**Background**
An operator of leisure-flight parks wants to take guests on short flights over its own fields, one guest beside one pilot. It needs a ducted quadrotor passenger eVTOL: a two-seat electric aircraft that takes off vertically on four ringed rotor stations. Its own mechanics will service the fleet.

**Goals**
- Carry two people with bags, 100 kg per seat.
- Hover for at least 8 minutes on one charge.
- After any one lift motor stops, stay up for 90 seconds and land.
- Keep the occupants level while the aircraft tilts up to 20° in pitch or roll, following at 50°/s.
- Give a clear view ahead. The door opens by hand from the seats and from outside.
- Fence the blade tips against people who approach from the side.

**Constraints**
- 25 aircraft a year.
- Take-off mass at most 1,000 kg.
- Parked and shut, it passes a hangar door 5.5 m wide and 2.2 m high, and stands in a bay 5 m long.
- Electrical system of up to 790 V, rated at 376 kW continuous.
- Touchdown at 2 m/s, with the rotors still lifting, without damage.
- Seats and belts hold a 100 kg person at 16 g forward and 8 g sideways.
- Outdoor use in light rain, on days up to 30 °C.
- Aim for a build cost of 300,000 euros per aircraft, bought parts included.
- The maker is a light-metal fabrication shop. It can't laminate composites, and tooling for any one piece must pay for itself within two years.

# The design

**Loads to design for**

The design figure for empty mass is 600 kg, which gives 800 kg with two people. Adding up the aluminium pieces points nearer 690 kg, so I size lift and structure at 890 kg. Each corner then lifts 890 × 9.81 / 4 = 2.2 kN. The laden cabin with its batteries is about 580 kg. In the 2 m/s landing I estimate that it feels 3.3 g.

**1. Two rotors in each ring**

A quadrotor with single rotors can't balance once a motor stops. Eight separate 1.8 m rings round the cabin would stand three abreast, 5.4 m long before any frame, against a 5 m bay. So each ring holds two propellers that turn against each other, with their middles 260 mm apart.

**2. Ring size follows from endurance**

- Hover takes about 130 N m at 2,150 rpm, or 29.3 kW per shaft. With 1.4 kW of losses each, eight motors draw 245 kW.
- Eight 6.1 kWh modules hold 48.8 kWh. The flight computers call the landing when 2.0 kWh a module are left, so 32.8 kWh can be flown, which last 8.0 minutes. With only a fifth kept back it would be 9.6 minutes, but a motor that fails late in the flight would leave its partner charge for 62 s.
- A 1.5 m ring would leave a propeller radius of 630 mm instead of 780. Power rises with the inverse of radius, to about 304 kW, and endurance falls to 6.5 minutes.

The 1.8 m ring stays. Its inner face clears the tips by 74 mm, and the landing hoop's inner leaf clears them by 50 mm.

**3. One module, one inverter, one motor**

The motors drive directly, so there is no gearbox to service. They are rated at 150 N m with a 240 N m peak. When a motor fails, its partner needs about 230 N m at 2,750 rpm, which is 66 kW. Its module gives 75 kW for two minutes. Continuous supply is 8 × 47 = 376 kW.

The propellers are routed from laminated ash, because the shop can't laminate carbon and aluminium blades of this shape would weigh about four times as much. Wood shrinks, so two 10 mm pins carry the torque and the six M8 bolts only have to clamp.

**4. A ball inside two nested frames**

The cabin is a glazed ball of 900 mm radius. The fork that carries it lies between radii of about 911 and 980 mm. The horseshoe's ring fittings start at 986 mm and the rings at 1,052 mm. Each shell fits inside the next, which keeps the width down.

A closed outer frame would support the roll axis at both ends, but it would cross the nose, the view and the doorway. I leave the front open and overhang the cabin from the rear. The price is 580 × 9.81 × 1.03 m = 5.9 kN m for each g, or about 6 with the fork. At 3.3 g the crossed roller bearing (pitch circle 218 mm) sees 2 × 20 / 0.218 + 19 = 202 kN, against 315 kN static.

**5. Levelling with one drive design on both axes**

The batteries hang under the floor and put the laden cabin's centre of mass 275 mm below the pivots, so with both seats taken it levels itself in steady flight. Each axis travels ±25°. The amplifier keeps that range; there are no mechanical stops. A fault there could turn the cabin until the feeders tear, so both axes need fixed stops. I estimate 170 kg m² for the laden cabin, so at 60°/s it brings 0.5 × 170 × 1.05² = 94 J into them. The drive's rotor, about 0.0014 kg m² at 1,600 rpm, adds 0.5 × 0.0014 × 168² = 20 J, so the stops must take about 114 J, and in roll the fork's share too. Round the pitch pivots the panes leave room only within 79 mm of the axis, where the drive's peak alone presses with 1,147 / 0.079 = 14.5 kN. Where the stops sit, what they bear on and how far they give has to be worked out.

- Need, full tilt on the ground: 580 × 9.81 × 0.275 × sin 25° = 660 N m.
- Need, lone pilot: 100 × 9.81 × 0.35 = 343 N m of steady roll, and about 420 N m with the equipment's own offset.
- Reducer: 523 N m rated, 1,147 N m peak. The drive exceeds its rating for seconds.
- Brake: 12 N m × 160 = 1,920 N m then holds.
- Speed: 1,600 rpm / 160 = 10 rpm, or 60°/s.

**6. Frame tubes are bonded, not welded**

Horseshoe and fork are extruded 6061-T6 boxes. I estimate 234 MPa in the horseshoe's roots in the rated landing. The temper yields at 240 MPa, but metal beside a weld yields near 110. So each tube is bonded over an 88 mm hollow spigot on a milled block, with a 0.3 mm glue line that takes up the extrusion's error. Two sunk M10 screws hold each end while the glue sets.

This also serves the cost aim: six milled shapes and three bent tubes replace curved members cut from solid, and port and starboard tubes are the same piece turned over.

**7. Rings and hoops share the landing**

The rings are aluminium skins on structural foam, 0.61 mm thick on the half toward the cabin and 0.46 mm on the half that only guards. The spokes are welded in T4 and each spider is aged afterwards.

Telescopic legs would add damping, but also mass, seals and sliding joints to service. I use hoops of two 1.9 mm 7075 leaves on an 11 mm foam core. With the hoops unloaded, the screw heads under the bowl are 229 mm above the ground, and I estimate that the landing takes up to 213 mm of that. If the bowl touches, two blocks of 125 × 540 mm foam crush at 0.4 MPa, which gives 54 kN.

**8. Cabin, door and seats**

The cabin frame is welded 6061: two hangers, a cross beam and four floor ribs. The panes are thermoformed acrylic, and the fixed ones are bonded edge to edge. No rib crosses the view straight ahead: the door's side frames and gas springs stand 440 to 490 mm off the middle, so about 100 mm outboard of each sitter's own middle. The door is the front of the ball, hinged at the crown and helped by two gas springs. A latch at the sill works from outside, and a lever on the door's bow works it by cable. A magnet in the door's sill closes a switch under the floor, and until then no rotor starts. The switch feels the door, not the latch, so the rotors can start with the door unlatched. A second switch must feel the latch; it isn't in the model yet. Each seat is a drawn aluminium bucket on two side plates.

**9. Cables across two moving joints**

Eight 13 mm feeders leave the contactor box, rise in the starboard hanger and pass the pitch trunnion's 88 mm bore. They follow a channel under the fork, hang in loops at the roll joint, and run inside the horseshoe and a spoke. Each motor is plugged in before it is let into its collar.

**Making, at 25 a year**

- Milled from bar: roll housing, ring fittings, fork blocks. Spigots and bores are cut before joining.
- Turned: shafts, spindle, trunnion, motor bases and bells.
- Laser-cut, and rolled or bent where needed: skins, hoop leaves, ribs, floors, brackets.
- Sawn: beams, spokes, hangers.
- Extruded and rolled: ring lips, floor ring, cable channel.
- Spun: bowl. Drawn in one stroke: seat shells. Vacuum-formed: console and overhead box.
- Bought: motors, inverters, batteries, reducers, brakes, bearings, gas springs, harnesses.

**Assembly and service**

1. Bond the horseshoe on its blocks, and bolt on the four finished rings.
2. Fit the roll bearing, spindle and drive, then the fork.
3. Weld and coat the cabin frame. Add floors, batteries, door frame and fixed panes.
4. Hang the cabin, fit the pitch drive, lay the cables and let in the motors.
5. Fit seats and console through the doorway, then bowl, gas springs and door pane.
6. Bolt on the propellers last.

A motor comes out by six screws once its propeller is off. The modules come out downward, but their bolts are turned from inside the cabin. So seats, console and bowl come off first, and the contactor box too for the four inner modules. A lifting table must carry each 33 kg module before its bolts are loosened.

**Check against the brief**

The model that follows has none of the changes asked for here; those to the aircraft itself hold up its release.

- Two people, 100 kg each: met in the lift sums, whose 890 kg include 200 kg in the seats and ask 130 N m of the motors' rated 150. Nothing in the model holds their bags yet: a net or straps must keep them clear of stick and latch.
- Take-off mass: met at 800 kg, and at 890 kg by the heavier sum, of the 1,000 kg allowed. To be weighed with the changes below, whose added mass also shortens the hover.
- Hangar: met, 4.97 m wide and 1.94 m high for a door of 5.5 by 2.2 m, and 4.15 m long for a bay of 5 m. It has no wheels, so it needs a trolley that lifts it by less than 250 mm. The open door reaches 2.66 m, so guests board outside.
- Hover: not shown. The sums at 890 kg give just 8.0 minutes with the reserve kept back, on an estimated torque. That leaves nothing for ageing cells or for the mass that the changes below add, so how much heavier the modules must be has to be worked out, and the hover tested.
- Motor failure: missed late in a landing. By the sums the partner keeps within the two-minute ratings at 890 kg, late in a flight too, but only up to 26 s after the landing is called. The partner's 66 kW takes about 71 kW with losses, or 1.78 kWh in 90 s. The 2.0 kWh kept back in its module last 101 s, which leaves 11 s to finish the landing. The called landing draws on the same charge, at 30.7 kW a module, so the 0.22 kWh to spare are gone after 26 s. A motor that fails later than that leaves its partner less than 90 s, which misses the need. A larger reserve would take the hover under 8 minutes, so this too hangs on heavier modules. Whether a module so far down still gives 71 kW is to be tested. The partner's estimated 230 N m of 240 leaves 4% for steering and more mass together, so whether it takes a stronger motor must be worked out with the mass that the changes add.
- Levelling: met in range and speed, ±25° and 60°/s for 20° and 50°/s, but the fixed stops are missing.
- View: met straight ahead of each seat. A door frame and a gas spring stand about 6° outboard of that line, and the display stands between the seats.
- Door: it can be worked from the seats and from outside. The hand forces are to be tested, and the latch's switch is still missing.
- Tip guard: missed narrowly. The tips reach 139 mm above the ring's middle and the rim only 137.5 mm, and lift bends the upper blades further up. The rings are open above and below, and inboard the blades stand higher still. Taller, heavier rings must cover the tips at full lift, a bend still to be worked out. The door switch blocks starting while the door is open. Beyond that, a fenced pad and a pilot who keeps the door shut until the rotors stand must keep people from the open faces, and the operator has yet to agree to both.
- 790 V and 376 kW: met, as full modules reach 790 V and give 8 × 47 = 376 kW.
- 2 m/s landing: missed by the sums, to be tested. The pitch reducer's output bearing carries half the cabin, 580 × 9.81 × 3.3 / 2 = 9.4 kN, and its rating for that is still to be confirmed. The structure has no reserve, small places reach yield for an instant, and the spindle joint stays shut only to about 3.2 g, short of the landing's 3.3 g. Aircraft practice asks for 1.5 times the load before a break: 351 MPa in the horseshoe's roots, against about 260. Roots, yielding places and spindle joint must be strengthened, at some mass, and the landing worked out anew, also for the bowl, which clears the ground by only 229 − 213 = 16 mm. Only the structure and the hoops' sliding damp the bounce. A drop test must decide.
- Seat loads: not shown. A sitter pulls with 100 × 9.81 × 16 = 15.7 kN forward and 7.8 kN sideways. Belts, side plates, rivet nuts and welded floor beams have to be worked out for that, then tested.
- Rain and 30 °C: to be tested. The motors drain, and I estimate 160 °C in a class 220 winding after two minutes on one motor.
- Volume: these processes suit 25 sets a year. Whether the press tool, extrusion dies and cushion moulds pay for themselves in two years is not costed, and has to be before they are ordered.
- Cost: not costed. Pieces, bought parts and labour have to be priced against the 300,000 euros. Extruded boxes, the shared gimbal drive and flat laser-cut parts serve it.

design.py (build123d, millimetres) builds the pieces and their assembly, and ends with product, the parts list, where each made piece names the folder of its shop programs. Its other words: bodies: what moves as one, the first standing still; joins: how the copies of a body hold; joints: a tree, each at 0 in the pose drawn; after: joints that move first; holds_by: the pair that keeps a setting, or hand, or load; stops: copies that meet at the end of a range; loops: pins that close a linkage; couples: gears, screws, belts and cables; cables: drawn only; order: each copy with the way it comes from, and how far; show: about six seconds of the product at work; carries: the load of its use; yearly: how many are made in a year; spec: the ratings, loads, sizes and flows of such a product; drives: what moves each axis; tools: tool points with their payload; balances: it walks, flies, swims or balances; unit: two parts of one bought reducer or screw. Part 1 of 6:

FILE: design.py
"""Two-seat ducted multicopter: four guard rings with coaxial rotors on a horseshoe frame, and a glazed ball in a two-axis gimbal."""

import math

from build123d import *
from build123d.topology.shape_core import SkipClean


# ---------------------------------------------------------------- layout: x forward, y to port, z up
RING_DIST, RING_AZIMUTH = 1952, 53.5  # from the ball's centre to each rotor axis
HUB_Z = BALL_Z = 1042  # spokes, horseshoe and the ball's centre lie in the rings' middle plane
PROP_ANGLES = (113, 152, 94, 18, 125, 160, 63, 26)  # upper, lower: front port, rear port, rear starboard, front starboard
TILT, DOOR_SWING, LATCH_SWING = 25, 75, 45
BOND = 0.1  # glue line
EDGE_BREAK = 0.3  # on the pieces that a hand meets and that are too large to tumble: milled on blocks, filed on sheet
MILL_R = 10  # inside corners of milled outlines
PITCHES = {3: 0.5, 4: 0.7, 5: 0.8, 6: 1.0, 8: 1.25, 10: 1.5, 12: 1.75}  # ISO 261 coarse
TAP_DRILL = {3: 2.5, 4: 3.3, 5: 4.2, 6: 5.0, 8: 6.8, 10: 8.5, 12: 10.2}
CLEAR = {3: 3.4, 4: 4.5, 5: 5.5, 6: 6.6, 8: 9.0, 10: 11.0, 12: 13.5}  # ISO 273 medium
DOWEL_GRIP, DOWEL_PLAY = 0.02, 0.03  # ISO 2338 m6 pins: the reamer is under size where they are pressed in, over size where they slide

# ---------------------------------------------------------------- guard ring: origin at the hub, +x toward the cabin
# The shop lays up no carbon: rings, frame and bowl are aluminium, the propellers laminated ash
RING_R, RING_WALL, RING_H = 900, 45, 275
RING_IN, RING_TOP, RING_BOTTOM = RING_R - RING_WALL, RING_H / 2, -RING_H / 2
SKIN, TIP_SKIN = 0.61, 0.46  # the half toward the cabin carries the ring, the other half only guards it
LIP_H, LIP_R, LIP_LEG, LIP_WALL = 12, 10, 10, 1
SKIN_LOW, SKIN_H = RING_BOTTOM + LIP_H, RING_H - 2 * LIP_H
CORE_IN, CORE_OUT, CORE_TOP = RING_IN + SKIN + BOND, RING_R - SKIN - BOND, RING_TOP - LIP_H - LIP_LEG
SPOKE_ANGLES = (0, 90, -90)
# Spokes and feet are welded in T4, and each spider is aged to T6 before it is coated: the spoke toward the cabin bends most beside the weld at its foot
SPOKE, SPOKE_WALL, SIDE_SPOKE_WALL, SPOKE_CORNER = 50.8, 4.76, 1.6, 5
FOOT_X, FOOT_W, FOOT_LOW, FOOT_TOP = 846, 88.9, -114, 58
FOOT_HOLES = [(y, z) for z in (42, -46, -100) for y in (-24, 24)]
FOOT_TAP, FOOT_FLOOR = 19, 2.5  # a pocket in its back lies over the hard point's lowest window
WAY_D, LIGHT_WAY_D, LIGHT_WAY_Y, LIGHT_WAY_Z = 38, 10, 7, (10, 54)  # cable ways
POINT_W, POINT_LOW, POINT_TOP = 69.85, -112, 68  # hard point under a side spoke
POINT_WINDOWS = [(0, -2, 56, 60), (0, -21, 26, 166), (0, -73, 56, 28)]  # y, z, wide, high
ROOT_W, ROOT_TOP, SPOT_X, SPOT_D = 139.7, 64, 895, 25.1  # hard point at the frame; its spot faces pilot the ring on the lugs
ROOT_WINDOWS = [(0, 0, 120, 56), (0, -72, 28, 64), (0, 45, 26, 24), (-50, -88, 26, 32), (50, -88, 26, 32)]
WINDOW_R = 10
# Two horns carry the root's hard point up and down into both lips, so that the ring's torque doesn't pass through the foam
HORN_W, HORN_STEPS = 10, [(0, CORE_TOP - 0.5), (LIP_WALL + BOND, RING_TOP - LIP_R), (LIP_R, RING_TOP - LIP_WALL - BOND)]  # each step: how far it stands back from the skins, how high it reaches
HORN_GAP = ROOT_W - 2 * HORN_W
# The hoops are two leaves of 7075 on a hard foam core, with a solid block in each end
# With rings, horseshoe and fork they are the landing's spring: with the lift on they spring back from 2 m/s, and the bowl stays off the ground. Beyond that its crush blocks take the rest.
HOOP_W, HOOP_T, HOOP_LEAF, HOOP_TOP, HOOP_BLOCK_L = 88.9, 15, 1.9, -34, 95
HOOP_CORE, HOOP_WINDOWS = HOOP_T - 2 * (HOOP_LEAF + BOND), [(0, -73, 66, 28), (0, -80, 26, 72)]  # in the blocks: y, z, wide, high
HOOP_Z = FOOT_X - HUB_Z  # centre of its half circle
LIGHT_ARC, LIGHT_LOW, LIGHT_H, LED_T, LENS_T = 186, 48, 78, 14, 0.75

# ---------------------------------------------------------------- hub and lift motor: origin on the collar's face, +z outward
# A fan on the bell draws 0.04 m3/s in under its skirt, through the inverter's fins, the base's ribs and the open winding, and blows it out under the lid; water drains the same way.
# In hover the inverter loses 0.4 kW and runs 35 K over the air, the motor 1 kW and 80 K. Two minutes at 230 N m on a day of 30 C leave its class 220 winding at 160 C.
COLLAR_D, COLLAR_H, COLLAR_BORE, COLLAR_ROOM, COLLAR_RIM, COLLAR_FLAT = 268, 60, 240, 254, 15, 131
MOUNT_PCD, MOUNT_N, MOUNT_START, MOUNT_TAP = 254, 6, 15, 10
CLOCK_D, CLOCK_L, CLOCK_HOLE = 4, 10, 4.2  # a dowel clocks the base to the collar
BASE_T, BASE_SPIGOT, BASE_PLAY, WELL_D = 3, 3, 0.3, 166  # each motor carries its own bearings, so its register leaves room for the welded collar to stray
RIBS_N, RIB_T, BETWEEN_RIBS, BETWEEN_R = 18, 2.5, (46.5, 76.4), 6.5  # the ribs under the stator; the radii of their pockets' corners, and the corners' own
AIR_HOLE, AIR_PCD, INLET_PCD = 19, 136, 214
STATOR_D, STATOR_BORE, STATOR_BOND, STACK_LOW, STACK, COIL_H, AIR_GAP, MAGNET_OD = 216, 172, 0.05, 11, 46, 5, 1.2, 234
STACK_TOP = STACK_LOW + STACK
LIFT_SLOTS, LIFT_POLES = (36, 91, 15, 9.7), 40  # count, inner radius, depth, width; hover takes 12 A/mm2
BELL_D, BELL_LOW, BELL_CEILING, BELL_TOP, BELL_EDGE = 238, 8, 63.5, 66, 3
VANES, VANE_GAP, VANE_D, VANE_TOP, EYE, EYE_HOLE = 28, 12.7, 190, 72, (84, 132), 20  # the fan; inner and outer diameter of its eye
LID_D, LID_T = 210, 1.52
JOURNAL, RACE_D, RACE_W, RACE_SHOULDER = 40, 68, 15, 61  # 7008, ISO 15
RACE_LOW, RACE_HIGH, RACE_GRIP, JOURNAL_GRIP = 3, 34, 0.05, 0.015  # the seats grip up to 80 C, and the fan's air keeps them under that; the journal is m5
RACE_SEAT, RACE_TOP = RACE_D - RACE_GRIP, RACE_HIGH + RACE_W
KEY_GRIP = 0.03  # a P9 key seat
SHAFT_END, SHAFT_BORE, SHAFT_FLOOR, SPIGOT_BORE, SPIGOT_FLOOR = -8, 25, 55, 19, 90
FLANGE_D, FLANGE_LOW, SPIGOT_D, SPIGOT_PLAY, SPIGOT_TOP = 82, 55, 25, 0.3, 93  # the propeller's bolts end 4 over the bearing, which leaves room for the wood to shrink
PROP_SEAT = VANE_TOP + LID_T
NUT_D, NUT_H = 58, 9  # KM8, ISO 2982
MAGNET_D, MAGNET_H, MAGNET_OUT = 6, 3, 0.5
HOLDER_D, HOLDER_T, HOLDER_PLUG, HOLDER_NOSE_D, HOLDER_TIP = 28, 1.5, 8, 10, -15  # holds the magnet 10 clear of the steel and 1.3 from the sensor
SENSOR_L, SENSOR_W, SENSOR_SPAN, SENSOR_POST, PCB = 88, 30, 79, 15, 1.6
INVERTER_D, INVERTER_H, INVERTER_PCD, INVERTER_SINK, INVERTER_ROOM, INVERTER_ROOM_H = 234, 26, 186, 6, 96, 22
INVERTER_SLOT, INVERTER_FIN_H, INVERTER_PITCH, PLENUM = 5, 11, 6, (112, 158)  # every slot between its fins ends in a ring under the base's air holes
# Feeder and light lead plug in at the inner ends of two channels under the inverter, which face their spokes and give them room to bend while the motor is let into the collar
PLUG_R, PLUG_CHANNEL_H, PLUG_CHANNELS, PLUG_WALL = 56, 14, [(0, 0, 24), (90, LIGHT_WAY_Y, 14)], 1.5  # each channel: azimuth, sideways, width
PLUG_Z = PLUG_CHANNEL_H / 2 - INVERTER_H
PHASE_R, PHASE_PITCH, PHASE_D, PHASE_POST, PHASE_PIN, PHASE_PIN_L = 99, 9, 12, 11, 8, 16  # the winding's three pins plug into the inverter as it is put on
SOCKET_D, POWER_SOCKET_D, SOCKET_DEEP = 18, 28, 6
PROP_R, PROP_T, PROP_PCD, PROP_HOLE, PLATE_D, PLATE_T, SINK_D = 780, 53, 60, 8.2, 82, 6.35, 18
DRIVE_PIN, DRIVE_PIN_L, DRIVE_PIN_HOLE = 10, 40, 10.1  # two pins carry the bell's torque to the propeller, however its wood shrinks
# radius, leading edge, trailing edge, thickness, blade angle, how far the thickest place lies forward, fullness
# The eight lift the laden craft at 2150 rpm and 130 N m, and 1.3 times its weight at 2450 rpm. If one stops, its partner lifts their corner alone
BLADE = [(0, 48, -48, 63, 0, 0, 0.5), (24, 46.5, -46, 62.5, 0, 0, 0.5), (54, 42, -42, 58.5, 2, 0.03, 0.55), (92, 37, -45, 43, 8, 0.15, 0.8), (140, 40, -72, 29, 17, 0.4, 1),
         (195, 44, -94, 22, 18, 0.5, 1), (270, 49, -99, 19, 18, 0.5, 1), (360, 50, -99, 17, 18, 0.5, 1), (470, 50, -94, 14, 17.5, 0.5, 1), (590, 48, -80, 11.5, 17, 0.5, 1),
         (700, 42, -56, 9, 16, 0.5, 1), (PROP_R, 33, -28, 6.5, 14.5, 0.5, 1)]
CAMBER = 0.03

# ---------------------------------------------------------------- horseshoe and fork: origin at the ball's centre
# The tubes are not welded, and keep their temper: each end is bonded on a spigot of the next block, and two sunk screws hold it while the glue sets
# Their walls keep the curved boxes from racking; the roots, which have the tightest bend, have the thickest webs.
ROOT_BOX, ARM_BOX, FORK_BOX = (76.2, 139.7, 8, 9, 22, 12), (50.8, 114.3, 5.5, 10, 18, 10), (63.5, 120.65, 6, 8, 22, 6)  # wide, high, web, flange, inner and outer corners
STRAIGHT, SPIGOT_L, SPIGOT_LEAD, SPIGOT_WALLS, SPIGOT_CORNER = 90, 88, 1.5, (7, 14), 12  # every tube ends straight; the spigots are hollow
SPIGOT_BOND = 0.3  # the glue line round a spigot takes up what the extruded tube strays
SPIGOT_SCREW, SPIGOT_SCREW_AT, HOLLOW_DEEP = 10, 45, 32  # how far a fitting's hollows reach into its body
ARM_R, ARM_TANGENT, ROOT_R, ROOT_TANGENT, ARM_BACK = 1016, 8.5, 1024, 6.5, 1089  # centre lines: their radii, how far from a ring's azimuth they leave them; reach behind the centre
HOUSE_FRONT, HOUSE_T, HOUSE_D, HOUSE_FLANGE, HOUSE_HALF, HOUSE_LOW, HOUSE_FLAT, HOUSE_LAND = -1040, 88, 266, 32, 143, -116, 50, 4
ELBOW_X, ELBOW_D, ELBOW_TOP, ELBOW_FLOOR = 119, 36, 10, 128  # the feeders' way from below into each spigot
GYRO_Y, GYRO_Z, GYRO_L, GYRO_W, GYRO_H, GYRO_HOLES, GYRO_TAP = 26, -60, 44, 36, 18, [(-16, -12), (16, 12)], 9  # attitude units under the housing
# A solid fitting carries each ring: inner and outer face, height, and from where to where the feeders' pocket in its outer face reaches
FRONT_FITTING, REAR_FITTING, FITTING_NOSE = (993, 1044, 127, -45, 32), (986, 1049, 139.7, -32, 96), -62
FITTING_FLOOR, FITTING_WAY_H, FITTING_CORNER = 8, 60, 10
LUG_Y, LUG_Z, LUG_D, LUG_SINK_D, LUG_TAP, LUG_SEAT = 46, 48, 25, 20, 30, 1034  # its four M12 lugs
LUG_OUT = RING_DIST - SPOT_X
FORK_W, FORK_H, FORK_IN, FORK_TANGENT = *FORK_BOX[:2], 912, 11.5
FORK_R = FORK_IN + FORK_W / 2
TRAY_R, TRAY_W, TRAY_H, TRAY_WALL, TRAY_FROM, TRAY_TO = 950, 44, 64, 1.6, 208, 273  # the cables lie in a channel under the starboard arm, between these azimuths
STRAP_W, STRAP_T, STRAP_AZIMUTHS = 12, 0.5, (211, 226, 241, 256)
BLOCK_IN, BLOCK_T, YOKE_H, YOKE_FLAT, YOKE_REACH, NOSE_R, NOSE_FROM = 911, 63.5, 177.8, 37, 93, 48, -60
BLOCK_OUT = BLOCK_IN + BLOCK_T
SQUARE, SQUARE_DEEP, SQUARE_R, CROSS_SCREW_Z, CROSS_SCREW_SEAT, CROSS_SINK_D = 44, 50, 6.5, 28, 34, 17  # the pitch stub's seat, and the screw from above that holds it there
IDLER_BORE, IDLER_D, IDLER_W, IDLER_GRIP = 100, 125, 13, 0.02  # crossed rollers in the 18 series of ISO 15: the cabin tilts it with 650 N m
IDLER_H, IDLER_FLANGE, IDLER_END_R, IDLER_ROOM, IDLER_WALL, DUCT_W, DUCT_L = 139.7, 15, 76.2, 114, 5, 37.5, 84
HAND_HOLE, COVER_D, COVER_T, COVER_PCD = 88, 116, 1.52, 102  # where the cables are led round the corner
KEEPER_D, KEEPER_BORE, KEEPER_T, KEEPER_PCD, KEEPER_SINK, KEEPER_SINK_D = 150, 118, 6.35, 138, 20, 9.5
IDLER_PITCH, IDLER_NUT_D, IDLER_NUT_H, IDLER_NUT_SLOT = 1.5, 112, 8, (6.35, 2.5)  # an M100 x 1.5 ring nut, drawn up to 35 kN, clamps the inner ring on its shoulder
RING_BORE, RING_OD, RING_W, RING_PITCH, RING_PCI, RING_PCO, RING_N = 180, 255, 25.4, 218, 196, 240, 20  # crossed roller slewing ring; the cabin tilts it with 6 kN m for each g
RING_FRONT = HOUSE_FRONT - 6 + RING_W
SPINDLE_PILOT, SPINDLE_FRONT_D, SPINDLE_FRONT_T, SPINDLE_NECK, SPINDLE_BORE, SPINDLE_REAR_D, SPINDLE_REAR_T = 126, 168, 20, 132, 116, 212, 14
SPINDLE_PCD, SPINDLE_N, WASHER = 146, 10, (13, 24, 2.5)  # M12 on ISO 7089 washers, drawn up to 50 kN: the joint stays shut to 3.2 g
SPINDLE_L = -RING_FRONT + RING_W - BLOCK_OUT
SHIM_D, SHIM_T = 124, 1.21
OUTPUT_GRIP = 18  # metal under the heads of the screws in the reducer's output
# gimbal drive: origin on the reducer's flange, +z toward its output
GEAR_OD, GEAR_FLANGE, GEAR_PCD, GEAR_BODY, GEAR_DEPTH, GEAR_OUT, GEAR_IN, GEAR_RATIO = 196, 15, 178, 155, 43, 33, -51, 160
GEAR_OUT_D, GEAR_OUT_PCD, GEAR_IN_D, GEAR_IN_PCD, GEAR_SHAFT, GEAR_BORE, GEAR_N = 130, 100, 72, 62, 62, 52, 8
GEAR_PILOT, GEAR_PILOT_L = 80, 3  # the recess in its output
SERVO_D, SERVO_GAP_D, SERVO_BORE, SERVO_STACK, SERVO_LOW, SERVO_COIL = 115, 88, 76, 30, -82, 6
SERVO_SLOTS, SERVO_POLES = (24, 47, 7.5, 6), 20
CASE_D, CASE_FLANGE, CASE_STEP, CASE_FLOOR, CASE_PILOT, CASE_END = 163, 8, -49, -90, -93, -96
BRAKE_D, BRAKE_L, BRAKE_PCD, BRAKE_BORE, BRAKE_FLANGE, BRAKE_DISC_D, BRAKE_HUB, BRAKE_HUB_L = 94, 19, 85, 19, 4, 76, 30, 14
SERVO_KEY, SERVO_KEY_L, SERVO_KEY_SINK, SERVO_KEY_Z, SERVO_END, SERVO_WAY = 6, 12, 3.5, -107, -115, 9
COWL_D, COWL_BORE, COWL_PCD, COWL_SINK, COWL_FLOOR, COWL_END = 122, 116, 106, 4, -133, -139
ROD_D, ROD_THREAD, ROD_TIP, ROD_EYE, ROD_EYE_Z = 6, 9, -121, 3, -118.5
LEAD_Z, LEAD_D, LEAD_DEEP = -85.4, 9, 6
BEACON_D, BEACON_H = 96, 11
MOUNT_D, MOUNT_FLOOR, MOUNT_ROOM, MOUNT_FLANGE, STUB_D, STUB_FLANGE_D = 167, 14, 11, 14, 60, 124

# ---------------------------------------------------------------- cabin: origin at the ball's centre
BALL_R, PANE_T, SIDE_PANE_T, DOOR_PANE_T, ZONES = 900, 3.2, 3.5, 4.2, 24  # the larger panes are thicker
# The fixed panes are bonded edge to edge and on the frame with clear elastic glue, so that the ball shows no ribs; its bead is drawn as a glue line
PANE_GAP, BEAD_LAP, BEAD_T = 3, 7, 1.2  # the door's pane floats in a clear channel
PANE_TOP = 893  # the side panes end here, and the cabin's air comes in through the hole that this leaves round each pivot
FLOOR_Z, FLOOR_T, FLOOR_R, FLOOR_PLAY, WELD_ROOM, CLINCH_HOLE = -370, 1.52, 792, 0.5, 4, 5.4
FLOOR_TOP = FLOOR_Z + FLOOR_T
# The cabin hangs from its pivots by two hangers and a cross beam, which carries the floor on four ribs
# The frame is used as welded.
CROSS_W, CROSS_H, CROSS_WALL, CROSS_CORNER, VENT_D = 38.1, 152.4, 3.175, 4, 5  # every closed tube has a vent
HANGER_W, HANGER_T, HANGER_WALL, HANGER_CORNER, HANGER_TOP, HANGER_LEAN = 76.2, 50.8, 4.76, 6, (856, -90), 20
CROSS_LOW = FLOOR_Z - CROSS_H
PLATE, RIB_Y, RIB_ROOT, RIB_HOLES = 6.35, 477, 60, [(150, -66, 64), (280, -52, 50)]  # x, z under the floor, diameter
RIB_OUT, RIB_LEDGE = RIB_Y + PLATE, (15, 8)
JAMB_R, JAMB_BORE = 765, 739
PIVOT_IN, PIVOT_T, PIVOT_HALF, PIVOT_TOP, PIVOT_FOOT, PIVOT_BORE, PIVOT_POCKET = 825.5, 63.5, 70, 43, 42, 76, (66, 43, 10, 80)  # the pocket's sides, corners and depth
PIVOT_OUT, PIVOT_BOLTS = PIVOT_IN + PIVOT_T, [(x, z) for x in (-56, 56) for z in (-24, 24)]
PIVOT_PIN, PIVOT_PIN_L, PIVOT_PIN_OUT, PIVOT_PINS = 10, 16, 5, [(-61, 0), (61, 0)]  # dowels locate both axles and carry the drive's torque
TRUNNION_D, TRUNNION_T, TRUNNION_BORE = 146, 11, 88
SPINE_W, SPINE_T, SPINE_WALL, SPINE_CORNER, SPINE_OUT, SPINE_FROM, SPINE_TO, CROWN_X = 101.6, 38.1, 1.6, 3, 901, 98, 204, 110
SPINE_IN, SPINE_R = SPINE_OUT - SPINE_T, SPINE_OUT - SPINE_T / 2
BOW_R, BOW_BORE, BOW_NOTCH = 895, 858, 878
SILL_IN, SILL_OUT, SILL_H, SILL_LIP, SILL_WALL, SILL_DIP = 782, 821, 31.75, 2, 1.6, 25.7  # the floor ring: the panes stand on its lip, and the bowl is screwed to its slope
BEAM, BEAM_WALL, BEAM_CORNER, BEAM_L, BEAM_X = 38.1, 2, 3, 1030, (-440, -38.1, 38.1, 440)
KEEL = 25.4
STRINGER, STRINGER_WALL, STRINGER_CORNER, STRINGER_Y, STEP_X = 25.4, 1.2, 2, (-340, -200, 200, 340), 600  # where people stand, the floor spans 170 at most
SLEEVE_D, SLEEVE_WALL, SLEEVE_L = 12.7, 1.6, BEAM - BEAM_WALL  # keeps a module's bolt from crushing the beam
NUT_HOLE, NUT_HEAD, NUT_FLANGE, NUT_L, NUT_THREAD = {5: 7, 8: 11}, {5: 10, 8: 16}, {5: 1, 8: 1.5}, {5: 12, 8: 16.5}, {5: 5.5, 8: 8}  # rivet nuts
BOWL_T, BOWL_RIM, BOWL_FLAT, BOWL_N, DRAIN_D = 0.76, 24.6, 390, 8, 8  # it carries the ball's curve on from this dip
BOWL_IN = BALL_R - BOWL_T
CRUSH_X, CRUSH_W, CRUSH_GAP = (175, 300), 540, 2  # blocks under the modules; they give 100 at 54 kN
BOWL_HOLE, BOWL_PAD, BOWL_WASHER = 9, (5, 12, 2), (5.3, 15, 1)  # rubber pads and wide holes take up what ring and bowl stray; ISO 7093 washers
# Two fans in the bowl draw air in round its rim and down between the modules; a third draws the cabin's air in at the pivots and blows it overboard through a duct
FAN_W, FAN_H, FAN_HUB, FAN_PITCH, FAN_VENT_D, FAN_VENT_PCD = 120, 38, 44, 105, 50, 62
BAY_FANS, CABIN_FAN = [(68, 280), (-68, 280)], (-620, -150)
CELL_L, CELL_W, CELL_H, CELL_X, CELL_PITCH, CELL_SKEW, CELL_SOCKET_X = 450, 216, 200, 247, 219, 70, 125  # battery module
CELL_TOP = FLOOR_Z - BEAM
# Mica lies between modules and floor, each module's burst port is ducted overboard, and the floor's seams and grommets are filled with fireproof sealant
FIRE_L, FIRE_W, FIRE_T, BURST_X, BURST_D, BURST_L, HOSE_WALL = 455, 880, 0.5, 345, 40, 20, 1.5
MODULE_TOP = CELL_TOP - FIRE_T
PORT_D, PORT_AZIMUTH, PORT_DIP = 48, 68, 34  # charge socket
DOOR_X, DOOR_R, DOOR_BORE, DOOR_BOW_T, DOOR_SILL_R, DOOR_SILL_BORE = 122, 772, 746, 9.53, 824, 791
SIDE_GAP, SILL_GAP = 8, 4
SILL_SEAL_T, CROWN_SEAL_T, CROWN_SEAL_R, CROWN_SEAL_BORE = 6, 8, 876, 860  # each is squeezed by about a third
DOOR_LIP_W, DOOR_LIP_T, DOOR_LIP_FROM, DOOR_LIP_TO = 24, 2.28, -27.5, 80.5  # a lip on each side laps the jamb's outer edge, so its seal lifts straight off
SIDE_SEAL_W, SIDE_SEAL_H = 16, 9.5  # squeezed by a quarter
DOOR_Y, DOOR_LOW = RIB_Y - SIDE_GAP - PLATE, FLOOR_Z + SILL_GAP
# The hinge's leaf lies flush between two cheeks
HINGE, HINGE_PIN, HINGE_PLAY, CHEEK_T, KNUCKLE_R, LEAF_BLEND = (-65, 884), 12, 0.5, 4.76, 14, 10
LEAF_TAIL, TAIL_LOW, LEAF_LOW = -117, 886, 881
WELL_T, WELL_BEND, WELL_BACK, WELL_TOP, WELL_FLOOR, WELL_SHELF = 2.28, 3, -120.5, 854, 826, 860
CHEEK_SPAN = SPINE_W - 2 * CHEEK_T
LEAF_W = CHEEK_SPAN - 2 * HINGE_PLAY
STRUT_BASE, STRUT_TIP, STRUT_BOSS_D, STRUT_SPACER, SHOULDER_L = (722, 15), (350, 630), 22, 5, 12
STRUT_OPEN, STRUT_STROKE, STRUT_TUBE_D, STRUT_BODY, STRUT_ROD_D, STRUT_ROD, STRUT_END = 1284, 580, 22, 653, 10, 648, 24
STRUT_L, STRUT_FACE = math.dist(STRUT_BASE, STRUT_TIP), DOOR_Y - STRUT_SPACER
LATCH_X, LATCH_REACH, LATCH_T, LATCH_HANDLE, STRIKER_D, BUSH_D, STOP_D = 776, 70, 6.35, 95, 12, 12, 10
LATCH_W, STOP_R, LATCH_MOUTH, RAMP_END, LATCH_DRAW, LATCH_NOTCH, LATCH_ROOM = 22, 42, 154, 174, 9, 0.8, 2
TONGUE_L, TONGUE_W, TONGUE_SLOT, DOOR_PANE_RISE = 105, 16, 64, 7  # the latch's outside handle passes under the pane
DOOR_SWITCH, DOOR_SWITCH_AT, DOOR_MAGNET_D, DOOR_MAGNET_H = (32, 14, 7), (755, 24), 10, 5  # a switch under the floor feels a magnet in the door's sill
RELEASE_Z, RELEASE_L, RELEASE_W, CRANK_R = 830, 250, 18, 30  # a lever on the door's bow works the latch from the seats
CORD_ANGLE, CORD_L = 70, 800  # a cord on each side of the door draws it down, and leaves the latch open
ANCHOR_D, ANCHOR_H, ANCHOR_EYE, ANCHOR_EYE_Z, SILL_ANCHOR, BOW_ANCHOR = 10, 15, 5.2, 10, (795, 121), (130, 861)
# For a sitter of 100 kg at 16 g forward and 8 g sideways: two sides carry the bucket from knee to head, a brace squares them, and blocks hold their feet flat.
SEAT_Y, SEAT_T, SUPPORT_Y, SEAT_SIDE_T, SEAT_FOOT, SEAT_BOLT = 350, 1.52, 100, 1.9, 38, 14
BRACE_X, BRACE_LOW, CLAMP_L, CLAMP_IN, CLAMP_T = 55, FLOOR_TOP + 3, 40, 5, 7.94
SEAT_LINE, HIP_CUT, HIP_R, SHOULDER_R = [(290, -150), (-185, -275), (-455, 275), (-500, 505)], 70, 90, 100  # the bucket's face: knee, hip, shoulder, crown
BUCKET_FLAT, BUCKET_R, BUCKET_FLARE, BUCKET_H, BUCKET_LEAN = 300, 50, 14, 84, 45
WINGS = [(0, 485, 12), (0, 435, 48), (0, 335, 72), (0, 200, 62), (0, 95, 42), (1, 95, 42), (1, 200, 68), (1, 310, 78), (1, 450, 60), (1, 570, 22)]  # their rim: which flat, how far along it, how high
HEAD_W, HEAD_CORNER, NECK = 230, 40, [(1, 560), (2, 30)]  # between these two places the shell narrows to the head
SEAT_SIDE, SIDE_TIP = [(-460, 0), (245, 0), (270, -100), (-470, 480), (-503, 470), (-497, 255)], 12  # the first two stand on the floor, the next two lie in the bucket
SEAT_WINDOW = [(-425, -330), (-265, -330), (-445, 60)]
BELT_W, BELT_T, BELT_ANCHOR, BELT_ANGLE, BELT_HALF, BELT_KNEE, BELT_REACH = 44, 1.5, (-215, -335), 65, 208, 146, 200  # four-point harness
SHOULDER_Y, SHOULDER_SLOT, SHOULDER_SLOT_H = 60, 580, 8
# along the cushion, thickness in the middle and at the bolsters
PAN_ROWS, PAN_L = [(0, 44, 52), (120, 46, 82), (270, 56, 104), (380, 54, 70)], 380
BACK_ROWS, BACK_L = [(0, 46, 60), (150, 58, 112), (320, 46, 100), (460, 38, 48)], 460
HEAD_ROWS, HEAD_L = [(0, 44, 48), (65, 58, 72), (140, 58, 72), (205, 36, 40)], 205
CUSHION_W, CUSHION_FROM, HEAD_FROM, CUSHION_PARTING = 388, 108, 20, 30
CUSHION_SKIN, CUSHION_RIM, CUSHION_RIB, CUSHION_CELL = 15, 20, 10, 88  # they are cored from behind
CONSOLE_X, CONSOLE_L, CONSOLE_W, CONSOLE_H, CONSOLE_T, CONSOLE_DRAFT, CONSOLE_EDGE, CONSOLE_LIP = 170, 610, 176, 185, 3, 4, 22, 22
CONSOLE_SCREWS = [(x, y) for x in (-240, -80, 80, 240) for y in (-102, 102)]
CONSOLE_TOP = FLOOR_TOP + CONSOLE_H
STICK_X, STOP_X, KEY_X, SCREEN_X = 196, -40, 60, 385
STICK_HOLE, BUTTON_HOLE, STICK_LIFT, STICK_TILT, GRIP_LOW, GRIP_H = 40.5, 22.5, 15, 20, 62, 72
PEG_D, STICK_PEGS = 4, [(-26, 0), (26, 0)]  # two pegs under the stick's flange keep it from turning in the console
POST_W, POST_T, POST_FOOT, POST_H, SCREEN_W, SCREEN_H, SCREEN_T, SCREEN_RISE, VESA = 100, 6.35, 86, 315, 250, 340, 24, 260, 75
POST_BOLTS = [(x, y) for x in (-74, -34) for y in (-32, 32)]
BACKING_X, BACKING_L, BACKING_W = -38, 100, 96  # tapped plate under the console's top
ROOF_ANGLE, ROOF_L, ROOF_T, ROOF_H, ROOF_CORNER, ROOF_EDGE, NAVIGATION_AT = 28, 300, 1.52, 80, 30, 12, (20, -40)
ROOF_R = math.sqrt(SPINE_IN**2 - (ROOF_L / 2) ** 2) - ROOF_T  # both ends of its lid touch the spine
ROOF_SCREWS, ROOF_WAY = [(x, y) for x in (-90, 90) for y in (-142, 142)], (20, -112, 12)
BOARD_L, BOARD_W, BOARD_X, BOARD_POST = 110, 80, (150, 330), 10  # flight computers
BOARD_HOLES = [(x, y) for x in (-50, 50) for y in (-35, 35)]
BAY_Y, BAY_X, BAY_L, BAY_W, BAY_H = -560, (160, -160, 330, -330), 140, 110, 48  # converters, backup battery, gimbal amplifier
BAY_HOLES = [(-50, -35), (50, -35)]
BOX_L, BOX_W, BOX_H, BOX_TOP, BOX_BOLTS, BOX_GRIP = 156, 420, 100, MODULE_TOP - CELL_H - 3, [(0, -150), (0, 150)], 14  # contactor box, under the modules
BOX_STRAP, BOX_STRAP_BEND = 340, 8
FLOOR_WAYS = [(240, 0, 30), (-760, -62, 12)]
PITCH_WAY = (150, 690, 20)

UP, DOWN = (Align.CENTER, Align.CENTER, Align.MIN), (Align.CENTER, Align.CENTER, Align.MAX)
ON_SIDE, ACROSS, FLIP = Rot(90, 0, 0), Plane.YZ.location, Rot(180, 0, 0)  # a plate in the x-z plane, one in the y-z plane, upside down


def polar(r, angle):
    return r * math.cos(math.radians(angle)), r * math.sin(math.radians(angle))


def circle_of(pcd, count, start=0):
    return [polar(pcd / 2, start + 360 * k / count) for k in range(count)]


def at_height(points, z):
    return [(x, y, z) for x, y in points]


def broken(corners):
    """An outline (r, z) in which a corner given as (r, z, c) is chamfered by c."""
    outline = []
    for k, corner in enumerate(corners):
        here = Vector(*corner[:2])
        ends = [here + (Vector(*other[:2]) - here).normalized() * corner[2] for other in (corners[k - 1], corners[(k + 1) % len(corners)])] if corner[2:] else [here]
        outline += [(p.X, p.Y) for p in ends]
    return outline


def turn(corners):
    """Revolves an outline about z, into the part that is being built."""
    with BuildSketch(Plane.XZ) as section:
        Polygon(*broken(corners), align=None)
    revolve(section.sketch, Axis.Z)


def drill(d, depth):
    """A hole down from each of the current places."""
    Cylinder(d / 2, depth, align=DOWN, mode=Mode.SUBTRACT)


def pilot_depth(size, depth):
    return depth + 3 * PITCHES[size]


def tap(size, depth):
    """A blind thread down from each of the current places, with the tap drill's run-out."""
    drill(size, depth)
    drill(TAP_DRILL[size], pilot_depth(size, depth))


def tube_section(w, h, wall, corner):
    with BuildSketch() as section:
        RectangleRounded(w, h, corner)
        RectangleRounded(w - 2 * wall, h - 2 * wall, max(corner - wall, 0.5), mode=Mode.SUBTRACT)
    return section.sketch


def rolled(section, radius, start, arc):
    """A section rolled about z on that centre-line radius, from the azimuth start."""
    with BuildPart() as part:
        revolve(Rot(0, 0, start) * Pos(radius, 0, 0) * ON_SIDE * section, Axis.Z, arc)
    return part.part


def broken_plate(sketch, thickness):
    """A plate with the edges of both faces broken."""
    with BuildPart() as plate:
        extrude(sketch, thickness, dir=(0, 0, 1))
        chamfer([edge for face in plate.faces().filter_by(Axis.Z) for edge in face.outer_wire().edges()], EDGE_BREAK)
    return plate.part


def flank_edges(face):
    """A block's edges round that face, without the two that its tubes butt against."""
    return face.edges().filter_by(Axis.Y, reverse=True)


def broken_strip(width, height):
    with BuildSketch() as section:
        Rectangle(width, height)
        chamfer(section.vertices(), EDGE_BREAK)
    return section.sketch


def cut_plate(sketch, thickness):
    with BuildPart() as plate:
        extrude(sketch, thickness, dir=(0, 0, 1))
    return plate.part


def pinned_plate(sketch, thickness, holes, plate=cut_plate):
    with BuildPart() as part:
        add(plate(sketch, thickness))
        for x, y, d in holes:
            with Locations((x, y, thickness)):
                drill(d, thickness)
    return part.part


def eased(outline):
    """The outline with its inside corners as round as the mill leaves them."""
    with BuildSketch() as sketch:
        add(outline)
        hollow = [v for v in sketch.vertices() if (outline & Pos(v) * Circle(1, mode=Mode.PRIVATE)).area > 1.02 * math.pi / 2]
        if hollow:
            fillet(hollow, MILL_R)
    return sketch.sketch


def between(x0, x1, y0, y1, z0, z1):
    return Solid.make_box(abs(x1 - x0), abs(y1 - y0), abs(z1 - z0), Plane((min(x0, x1), min(y0, y1), min(z0, z1))))


# ================================================================ guard ring
def lip_section():
    """The extruded edge of the ring: a rounded crown, and two legs that the skins are bonded on."""
    legs = CORE_OUT - CORE_IN
    with BuildSketch() as section:
        Rectangle(RING_WALL, LIP_H, align=(Align.CENTER, Align.MIN))
        fillet(section.vertices().group_by(Axis.Y)[-1], LIP_R)
        Rectangle(legs, LIP_LEG, align=(Align.CENTER, Align.MAX))
        add(lip_room(), mode=Mode.SUBTRACT)
    return section.sketch


def lip_room():
    with BuildSketch() as room:
        with Locations((0, -LIP_LEG)):
            Rectangle(CORE_OUT - CORE_IN - 2 * LIP_WALL, LIP_LEG + LIP_H - LIP_WALL, align=(Align.CENTER, Align.MIN))
        fillet(room.vertices().group_by(Axis.Y)[-1], LIP_R - LIP_WALL)
    return room.sketch


def make_ring_lip():
    return rolled(lip_section(), RING_R - RING_WALL / 2, 0, 360)


def band(inner, thickness, low, high, start, arc):
    with BuildPart() as part:
        with BuildSketch(Plane.XZ.rotated((0, 0, start))):
            with Locations((inner, low)):
                Rectangle(thickness, high, align=Align.MIN)
        revolve(axis=Axis.Z, revolution_arc=arc)
    return part.part


LUG_HOLES = [(y, z) for y in (-LUG_Y, LUG_Y) for z in (-LUG_Z, LUG_Z)]


def skin_holes(outer):
    """Azimuth of the spoke, then sideways, height and diameter of each hole in a skin; its edge stands back from the feeders."""
    ways = [(90, LIGHT_WAY_Y, LIGHT_WAY_Z[outer], LIGHT_WAY_D), (0, 0, 0, WAY_D + 10)]
    return ways + ([(0, y, z, LUG_D + 2) for y, z in LUG_HOLES] if outer else [(a, y, z, CLEAR[8]) for a in SPOKE_ANGLES for y, z in FOOT_HOLES])


def skin_sheet(outer, start):
    """Inner radius and thickness of the half skin that starts at that azimuth."""
    thickness = SKIN if start < 0 else TIP_SKIN
    return (RING_R - SKIN / 2 if outer else RING_IN + SKIN / 2) - thickness / 2, thickness


def skin(outer, start):
    """Half a skin; its seams lie on the side hard points"""
    with BuildPart() as part:
        add(band(*skin_sheet(outer, start), SKIN_LOW, SKIN_H, start, 180))
        for azimuth, y, z, d in skin_holes(outer):
            with Locations(Rot(0, 0, azimuth) * Pos(RING_R + 5, y, z) * ACROSS):
                drill(d, 2 * RING_WALL)
    return part.part


def make_inner_root_skin():
    return skin(False, -90)


def make_inner_tip_skin():
    return skin(False, 90)


def make_outer_root_skin():
    return skin(True, -90)


def make_outer_tip_skin():
    return skin(True, 90)


def core_sketch(width, back=0):
    """The room between the skins over that width, standing so far back from both."""
    with BuildSketch() as room:
        Circle(CORE_OUT - back)
        Circle(CORE_IN + back, mode=Mode.SUBTRACT)
        Rectangle(2 * RING_R, width, align=(Align.MIN, Align.CENTER), mode=Mode.INTERSECT)
    return room.sketch


def core_block(width, low, top, back=0):
    with BuildPart() as block:
        extrude(Pos(0, 0, low) * core_sketch(width, back), top - low, dir=(0, 0, 1))
    return block.part


def horns():
    with BuildPart() as pair:
        for back, reach in HORN_STEPS:
            add(core_block(ROOT_W, -reach, reach, back))
        Box(2 * RING_R, HORN_GAP, RING_H, mode=Mode.SUBTRACT)
    return pair.part


POINT_FACE = math.sqrt(CORE_IN**2 - FOOT_HOLES[0][0] ** 2)  # where a foot screw enters its hard point


def window_sketch(y, z, wide, high):
    with BuildSketch() as window:
        with Locations((y, z)):
            RectangleRounded(wide, high, WINDOW_R)
    return window.sketch


def hard_point(width, top, windows, lugs):
    """Both skins are bonded on its whole face."""
    with BuildPart() as point:
        add(core_block(width, POINT_LOW, top))
        if lugs:
            add(horns())
            with Locations(Plane.YZ.offset(SPOT_X)):
                with Locations(*LUG_HOLES):
                    Cylinder(SPOT_D / 2, RING_R - SPOT_X, align=UP, mode=Mode.SUBTRACT)
                    tap(12, LUG_TAP)
        for window in windows:
            extrude(Plane.YZ.offset(FOOT_X) * window_sketch(*window), 2 * RING_WALL, mode=Mode.SUBTRACT)
        with Locations(*[Pos(POINT_FACE - 1, y, z) * Rot(0, -90, 0) for y, z in FOOT_HOLES]):
            tap(8, FOOT_TAP + 1)
    return point.part


def make_side_hard_point():
    return hard_point(POINT_W, POINT_TOP, POINT_WINDOWS, False)


def make_root_hard_point():
    return hard_point(ROOT_W, ROOT_TOP, ROOT_WINDOWS, True)


def make_ring_foam():
    """Structural core, bonded to both skins, which it keeps from wrinkling up to 160 MPa"""
    with BuildPart() as foam:
        add(band(CORE_IN, CORE_OUT - CORE_IN, -CORE_TOP, 2 * CORE_TOP, 0, 360))
        for azimuth, (width, low, top) in zip(SPOKE_ANGLES, [(ROOT_W, RING_BOTTOM, RING_TOP)] + [(POINT_W, POINT_LOW, POINT_TOP)] * 2):
            add(Rot(0, 0, azimuth) * between(FOOT_X, RING_R + 5, -width / 2, width / 2, low, top), mode=Mode.SUBTRACT)
    return foam.part


def make_root_foam():
    """An offcut of the core, between the upper horns"""
    return core_block(HORN_GAP, ROOT_TOP, CORE_TOP)


def spoke(wall):
    with BuildPart() as part:
        extrude(Plane.YZ * tube_section(SPOKE, SPOKE, wall, SPOKE_CORNER), FOOT_X - COLLAR_FLAT)
    return part.part


def make_spoke():
    return spoke(SPOKE_WALL)


def make_side_spoke():
    return spoke(SIDE_SPOKE_WALL)


def make_spoke_foot():
    with BuildPart() as foot:
        with BuildSketch(Plane.XY.offset(FOOT_LOW)):
            Circle(RING_IN - BOND / 2)
            with Locations((FOOT_X, 0)):
                Rectangle(RING_WALL, FOOT_W, align=(Align.MIN, Align.CENTER), mode=Mode.INTERSECT)
        extrude(amount=FOOT_TOP - FOOT_LOW)
        with Locations(Plane.YZ.offset(RING_IN)):
            drill(WAY_D + 4, RING_WALL)
            with Locations(*FOOT_HOLES):
                drill(CLEAR[8], RING_WALL)
        extrude(Plane.YZ.offset(FOOT_X + FOOT_FLOOR) * window_sketch(*POINT_WINDOWS[-1]), RING_WALL, mode=Mode.SUBTRACT)
    return foot.part


HOOP_HOLES = FOOT_HOLES[2:]


def hoop_layer(depth, thickness, top=HOOP_TOP, holes=HOOP_HOLES, strip=broken_strip):
    """A layer of a hoop, that far inside its outer face."""
    section, radius = strip(thickness, HOOP_W), FOOT_X - depth - thickness / 2
    with BuildPart() as layer:
        add(Pos(0, 0, HOOP_Z) * ACROSS * rolled(section, radius, 180, 180))
        for side in (-1, 1):
            extrude(Pos(0, side * radius, HOOP_Z) * Rot(0, 0, 90) * section, top - HOOP_Z, dir=(0, 0, 1))
            for x, z in holes:
                with Locations(Pos(x, side * (FOOT_X - HOOP_T), z) * Rot(side * 90, 0, 0)):
                    drill(CLEAR[8], HOOP_T)
    return layer.part


def make_outer_hoop_leaf():
    return hoop_layer(0, HOOP_LEAF)


def make_inner_hoop_leaf():
    return hoop_layer(HOOP_T - HOOP_LEAF, HOOP_LEAF)


def make_hoop_core():
    return hoop_layer(HOOP_LEAF + BOND, HOOP_CORE, HOOP_TOP - HOOP_BLOCK_L - BOND, [], Rectangle)


def make_hoop_block():
    """It is bonded between the leaves where the core ends, and the screws clamp all three on the spoke's foot; y is the height in the ring."""
    with BuildPart() as block:
        with BuildSketch():
            with Locations((0, HOOP_TOP)):
                Rectangle(HOOP_W, HOOP_BLOCK_L, align=(Align.CENTER, Align.MAX))
            for window in HOOP_WINDOWS:
                add(window_sketch(*window), mode=Mode.SUBTRACT)
        extrude(amount=HOOP_CORE)
        with Locations(*at_height(HOOP_HOLES, HOOP_CORE)):
            drill(CLEAR[8], HOOP_CORE)
    return block.part


def make_led_strip():
    return band(RING_R + BOND / 2, LED_T, LIGHT_LOW, LIGHT_H, 180 - LIGHT_ARC / 2, LIGHT_ARC)


LENS_R = RING_R + LED_T + 1.5 * BOND


def make_light_lens():
    return band(LENS_R, LENS_T, LIGHT_LOW, LIGHT_H, 180 - LIGHT_ARC / 2, LIGHT_ARC)


# ================================================================ hub and lift motor
COLLAR = [(COLLAR_BORE / 2, -COLLAR_H / 2, 0.8), (COLLAR_D / 2, -COLLAR_H / 2, 0.5), (COLLAR_D / 2, COLLAR_H / 2, 0.5), (COLLAR_BORE / 2, COLLAR_H / 2, 0.8)]
COLLAR_GROOVE, MOUNT_HOLES, CLOCK_AT = COLLAR_H - 2 * COLLAR_RIM, circle_of(MOUNT_PCD, MOUNT_N, MOUNT_START), (-MOUNT_PCD / 2, 0)
COLLAR_FACES = [Pos(0, 0, COLLAR_H / 2), FLIP * Pos(0, 0, COLLAR_H / 2)]


def make_hub_collar():
    with BuildPart() as collar:
        turn(COLLAR)
        Cylinder(COLLAR_ROOM / 2, COLLAR_GROOVE, mode=Mode.SUBTRACT)
        for azimuth in SPOKE_ANGLES:
            with Locations(Rot(0, 0, azimuth) * Pos(COLLAR_FLAT, 0, 0) * ACROSS):
                Box(2 * COLLAR_H, 2 * COLLAR_H, COLLAR_RIM, align=UP, mode=Mode.SUBTRACT)
                drill(WAY_D, COLLAR_RIM)
        with Locations(*COLLAR_FACES):
            with Locations(*MOUNT_HOLES):
                tap(6, MOUNT_TAP)
            with Locations(CLOCK_AT):
                drill(CLOCK_HOLE, CLOCK_L - 2)
    return collar.part


BASE_LOW, BASE_REGISTER, STATOR_SEAT = -BASE_SPIGOT, (COLLAR_BORE - BASE_PLAY) / 2, (STATOR_BORE - STATOR_BOND) / 2
BASE = [(RACE_SEAT / 2, BASE_LOW, 0.8), (BASE_REGISTER, BASE_LOW, 0.5), (BASE_REGISTER, 0), (COLLAR_D / 2, 0, 0.5), (COLLAR_D / 2, BASE_T, 1), (STATOR_SEAT + 3, BASE_T), (STATOR_SEAT + 3, STACK_LOW),
        (STATOR_SEAT, STACK_LOW), (STATOR_SEAT, STACK_TOP, 0.8), (WELL_D / 2, STACK_TOP, 0.5), (WELL_D / 2, RACE_TOP), (RACE_SEAT / 2, RACE_TOP, 0.8), (RACE_SEAT / 2, RACE_HIGH), (RACE_SHOULDER / 2, RACE_HIGH),
        (RACE_SHOULDER / 2, RACE_LOW + RACE_W), (RACE_SEAT / 2, RACE_LOW + RACE_W)]
INVERTER_HOLES, SENSOR_HOLES, SENSOR_TAP = circle_of(INVERTER_PCD, 3, 30), circle_of(SENSOR_SPAN, 2), 10
PHASE_WAYS = [polar(PHASE_R, 180 + k * PHASE_PITCH) for k in (-1, 0, 1)]
AIR_HOLES = circle_of(AIR_PCD, RIBS_N, 180 / RIBS_N) + [p for p in circle_of(INLET_PCD, RIBS_N) if math.dist(p, PHASE_WAYS[1]) > 2 * AIR_HOLE]


def between_ribs():
    """The pocket between two of the base's ribs."""
    spread = 180 / RIBS_N - math.degrees(math.asin((BETWEEN_R + RIB_T / 2) / BETWEEN_RIBS[1]))
    with BuildSketch() as pocket:
        Polygon((BETWEEN_RIBS[0], 0), polar(BETWEEN_RIBS[1], -spread), polar(BETWEEN_RIBS[1], spread), align=None)
        offset(amount=BETWEEN_R)
    return pocket.sketch


def make_motor_base():
    """Its hub holds both bearings, back to back, and its ribs carry the stator and cool it."""
    with BuildPart() as base:
        turn(BASE)
        with BuildSketch():
            with PolarLocations(0, RIBS_N, 180 / RIBS_N):
                add(between_ribs())
        extrude(amount=RACE_TOP, mode=Mode.SUBTRACT)
        for d, holes in ((4, INVERTER_HOLES), (AIR_HOLE, AIR_HOLES), (PHASE_D, PHASE_WAYS), (CLEAR[6], MOUNT_HOLES), (CLOCK_D - DOWEL_GRIP, [CLOCK_AT])):
            with Locations(*at_height(holes, BASE_T)):
                drill(d, BASE_T - BASE_LOW)
        with Locations(*[Pos(x, y, BASE_LOW) * FLIP for x, y in SENSOR_HOLES]):
            tap(3, SENSOR_TAP)
    return base.part


SPIGOT_R, BELL_BORE = (SPIGOT_D - SPIGOT_PLAY) / 2, MAGNET_OD + STATOR_BOND

BELL = [(BELL_BORE / 2, BELL_LOW, 0.5), (BELL_D / 2, BELL_LOW, 0.5), (BELL_D / 2, BELL_TOP, BELL_EDGE), (VANE_D / 2, BELL_TOP), (VANE_D / 2, VANE_TOP), (SPIGOT_R + 0.02, VANE_TOP, 0.5),
        (SPIGOT_R + 0.02, BELL_CEILING, 0.5), (MAGNET_OD / 2 - 3, BELL_CEILING), (MAGNET_OD / 2 - 3, STACK_TOP), (BELL_BORE / 2, STACK_TOP)]
EYE_HOLES, VANE_ROOT = circle_of(sum(EYE) / 2, 10), EYE[1] / 2 - VANE_GAP
PROP_HOLES, DRIVE_PINS = circle_of(PROP_PCD, 6), circle_of(PROP_PCD, 2, 90)


def make_motor_bell():
    """It carries the magnets, and its crown is the motor's fan; the propeller's bolts clamp it on the shaft's flange."""
    with BuildPart() as bell:
        turn(BELL)
        with BuildSketch(Plane.XY.offset(BELL_TOP)):
            Circle(EYE[1] / 2)
            Circle(EYE[0] / 2, mode=Mode.SUBTRACT)
            with PolarLocations(VANE_ROOT + 2 * VANE_GAP, VANES):
                SlotOverall(4 * VANE_GAP, VANE_GAP)
        extrude(amount=VANE_TOP - BELL_TOP, mode=Mode.SUBTRACT)
        for d, holes in ((EYE_HOLE, EYE_HOLES), (CLEAR[8], PROP_HOLES), (DRIVE_PIN + DOWEL_PLAY, DRIVE_PINS)):
            with Locations(*at_height(holes, VANE_TOP)):
                drill(d, VANE_TOP - BELL_CEILING)
    return bell.part


def fan_lid_sketch():
    with BuildSketch() as lid:
        Circle(LID_D / 2)
        for d, holes in ((SPIGOT_D, [(0, 0)]), (CLEAR[8], PROP_HOLES), (CLEAR[DRIVE_PIN], DRIVE_PINS)):
            with Locations(*holes):
                Circle(d / 2, mode=Mode.SUBTRACT)
    return lid.sketch


def make_fan_lid():
    return cut_plate(fan_lid_sketch(), LID_T)


SHAFT_RELIEF = (RACE_LOW - 1.5, RACE_LOW + 1.5, JOURNAL - 2.3)  # from, to, diameter: the run-out of the M40 x 1.5 thread
JOURNAL_R = (JOURNAL + JOURNAL_GRIP) / 2
SHAFT = [(0, SHAFT_END), (JOURNAL / 2, SHAFT_END, 1.2), (JOURNAL / 2, SHAFT_RELIEF[0]), (JOURNAL_R, SHAFT_RELIEF[1]), (JOURNAL_R, RACE_TOP), (JOURNAL / 2 + 4, RACE_TOP), (JOURNAL / 2 + 4, FLANGE_LOW),
         (FLANGE_D / 2, FLANGE_LOW, 0.5), (FLANGE_D / 2, BELL_CEILING, 0.5), (SPIGOT_R, BELL_CEILING), (SPIGOT_R, SPIGOT_TOP, 1), (0, SPIGOT_TOP)]


def key_seat(length, width, depth):
    with BuildSketch() as seat:
        SlotOverall(length, width, rotation=90)
    return extrude(seat.sketch, depth, dir=(0, 0, 1), mode=Mode.PRIVATE)


def make_motor_shaft():
    """Its self-locking nut sets the bearings' preload."""
    with BuildPart() as shaft:
        turn(SHAFT)
        with BuildSketch(Plane.XY.offset(SHAFT_RELIEF[0])):
            Circle(JOURNAL)
            Circle(SHAFT_RELIEF[2] / 2, mode=Mode.SUBTRACT)
        extrude(amount=SHAFT_RELIEF[1] - SHAFT_RELIEF[0], mode=Mode.SUBTRACT)
        with Locations(Pos(0, 0, SHAFT_END) * FLIP):
            drill(SHAFT_BORE, SHAFT_FLOOR - SHAFT_END)
            drill(SPIGOT_BORE, SPIGOT_FLOOR - SHAFT_END)
        for d, holes in ((8, PROP_HOLES), (DRIVE_PIN - DOWEL_GRIP, DRIVE_PINS)):
            with Locations(*at_height(holes, BELL_CEILING)):
                drill(d, BELL_CEILING - FLANGE_LOW)
    return shaft.part


HOLDER = [(0, HOLDER_TIP), (HOLDER_NOSE_D / 2, HOLDER_TIP, 0.5), (HOLDER_NOSE_D / 2, SHAFT_END - HOLDER_T), (HOLDER_D / 2, SHAFT_END - HOLDER_T), (HOLDER_D / 2, SHAFT_END), (SHAFT_BORE / 2 - BOND / 2, SHAFT_END),
          (SHAFT_BORE / 2 - BOND / 2, SHAFT_END + HOLDER_PLUG, 0.8), (0, SHAFT_END + HOLDER_PLUG)]


def make_magnet_holder():
    """Aluminium, so that the steel shaft doesn't short the encoder's magnet."""
    with BuildPart() as holder:
        turn(HOLDER)
        with Locations(Pos(0, 0, HOLDER_TIP) * FLIP):
            drill(MAGNET_D + BOND, MAGNET_H - MAGNET_OUT)
    return holder.part


def blade_section(r, lead, trail, thick, angle, forward, full):
    """The aerofoil at r, for a propeller that turns anticlockwise seen from above."""
    chord, slope, points = lead - trail, math.tan(math.radians(angle)), []
    for k in range(24):
        u, v = math.cos(k * math.pi / 12), round(math.sin(k * math.pi / 12), 9)
        rise = thick / 2 * math.copysign(abs(v) ** full, v) * (1 + forward * u) / (1 + forward**2 / 2.5) + 2 * forward * CAMBER * chord * (0.7 - u * u)
        points.append(Vector(r, (lead + trail + chord * u) / 2, rise + slope * chord * u / 2))
    return Wire([Edge.make_spline(points, periodic=True, parameters=list(range(25)))])


def make_left_propeller():
    with BuildPart() as propeller:
        with PolarLocations(0, 2):
            add(Solid.make_loft([blade_section(*row) for row in BLADE]))
        Box(3 * PROP_R, PROP_R, PROP_T, mode=Mode.INTERSECT)
        Hole(SPIGOT_D / 2)
        with Locations(*PROP_HOLES):
            Hole(PROP_HOLE / 2)
        with Locations(*DRIVE_PINS):
            Hole(DRIVE_PIN_HOLE / 2)
    return propeller.part


def make_right_propeller():
    with BuildPart() as propeller:
        add(mirror(make_left_propeller(), Plane.XZ, mode=Mode.PRIVATE))
    return propeller.part


def crush_plate_sketch():
    with BuildSketch() as disc:
        Circle(PLATE_D / 2)
        Circle(SPIGOT_D / 2, mode=Mode.SUBTRACT)
    return disc.sketch


def make_crush_plate():
    with BuildPart() as plate:
        extrude(crush_plate_sketch(), PLATE_T)
        with Locations(*at_height(PROP_HOLES, PLATE_T)):
            CounterSinkHole(8.4 / 2, SINK_D / 2, counter_sink_angle=90)
    return plate.part


def make_encoder_board():
    """It is varnished against the wet after its test"""
    with BuildPart() as board:
        with BuildSketch():
            Rectangle(SENSOR_L, SENSOR_W)
            with Locations(*SENSOR_HOLES):
                Circle(1.6, mode=Mode.SUBTRACT)
        extrude(amount=PCB)
    return board.part


# ================================================================ horseshoe
# Each root leaves the roll housing square, turns on a tight radius and runs straight to the rear ring's fitting; an arm follows the ball from there to the front ring's.
ROOT_TURN, ARM_ARC, FORK_ARC = RING_AZIMUTH - ROOT_TANGENT, 180 - 2 * (RING_AZIMUTH + ARM_TANGENT), 90 - 2 * FORK_TANGENT
ROOT_COS, ROOT_SIN = polar(1, ROOT_TURN)
ROOT_BEND = (ROOT_R - ARM_BACK * ROOT_COS - (HOUSE_HALF + STRAIGHT) * ROOT_SIN) / (1 - ROOT_COS)
ROOT_RUN = (ARM_BACK - ROOT_BEND) * ROOT_SIN - (HOUSE_HALF + STRAIGHT) * ROOT_COS
ROOT_TUBE, ARM_TUBE, FORK_TUBE = (ROOT_BOX, ROOT_BEND, ROOT_TURN, ROOT_RUN), (ARM_BOX, ARM_R, ARM_ARC, STRAIGHT), (FORK_BOX, FORK_R, FORK_ARC, STRAIGHT)
RING_AZIMUTHS = (RING_AZIMUTH, 180 - RING_AZIMUTH, 180 + RING_AZIMUTH, -RING_AZIMUTH)


def room_sketch(box, play=0):
    """The hollow of a tube; with play, the spigot that fits it."""
    wide, high, web, flange, corner, _ = box
    with BuildSketch() as room:
        RectangleRounded(wide - 2 * (web + play), high - 2 * (flange + play), corner - play)
    return room.sketch


def box_section(box):
    with BuildSketch() as section:
        RectangleRounded(*box[:2], box[5])
        add(room_sketch(box), mode=Mode.SUBTRACT)
    return section.sketch


def hollow_sketch(box):
    wide, high, web, flange = box[:4]
    with BuildSketch() as hollow:
        RectangleRounded(wide - 2 * (web + SPIGOT_BOND + SPIGOT_WALLS[0]), high - 2 * (flange + SPIGOT_BOND + SPIGOT_WALLS[1]), SPIGOT_CORNER)
    return hollow.sketch


def spigot_screws(box):
    """On top of a tube's end and under it; the end's z points into the tube."""
    return [Pos(0, side * box[1] / 2, SPIGOT_SCREW_AT) * Rot(-90 * side, 0, 0) for side in (1, -1)]


def spigot(box):
    with BuildPart() as plug:
        extrude(room_sketch(box, SPIGOT_BOND), SPIGOT_L)
        chamfer(plug.edges().group_by(Axis.Z)[-1], SPIGOT_LEAD)
        with Locations(*spigot_screws(box)):
            drill(SPIGOT_SCREW, box[1] / 2)
    return plug.part
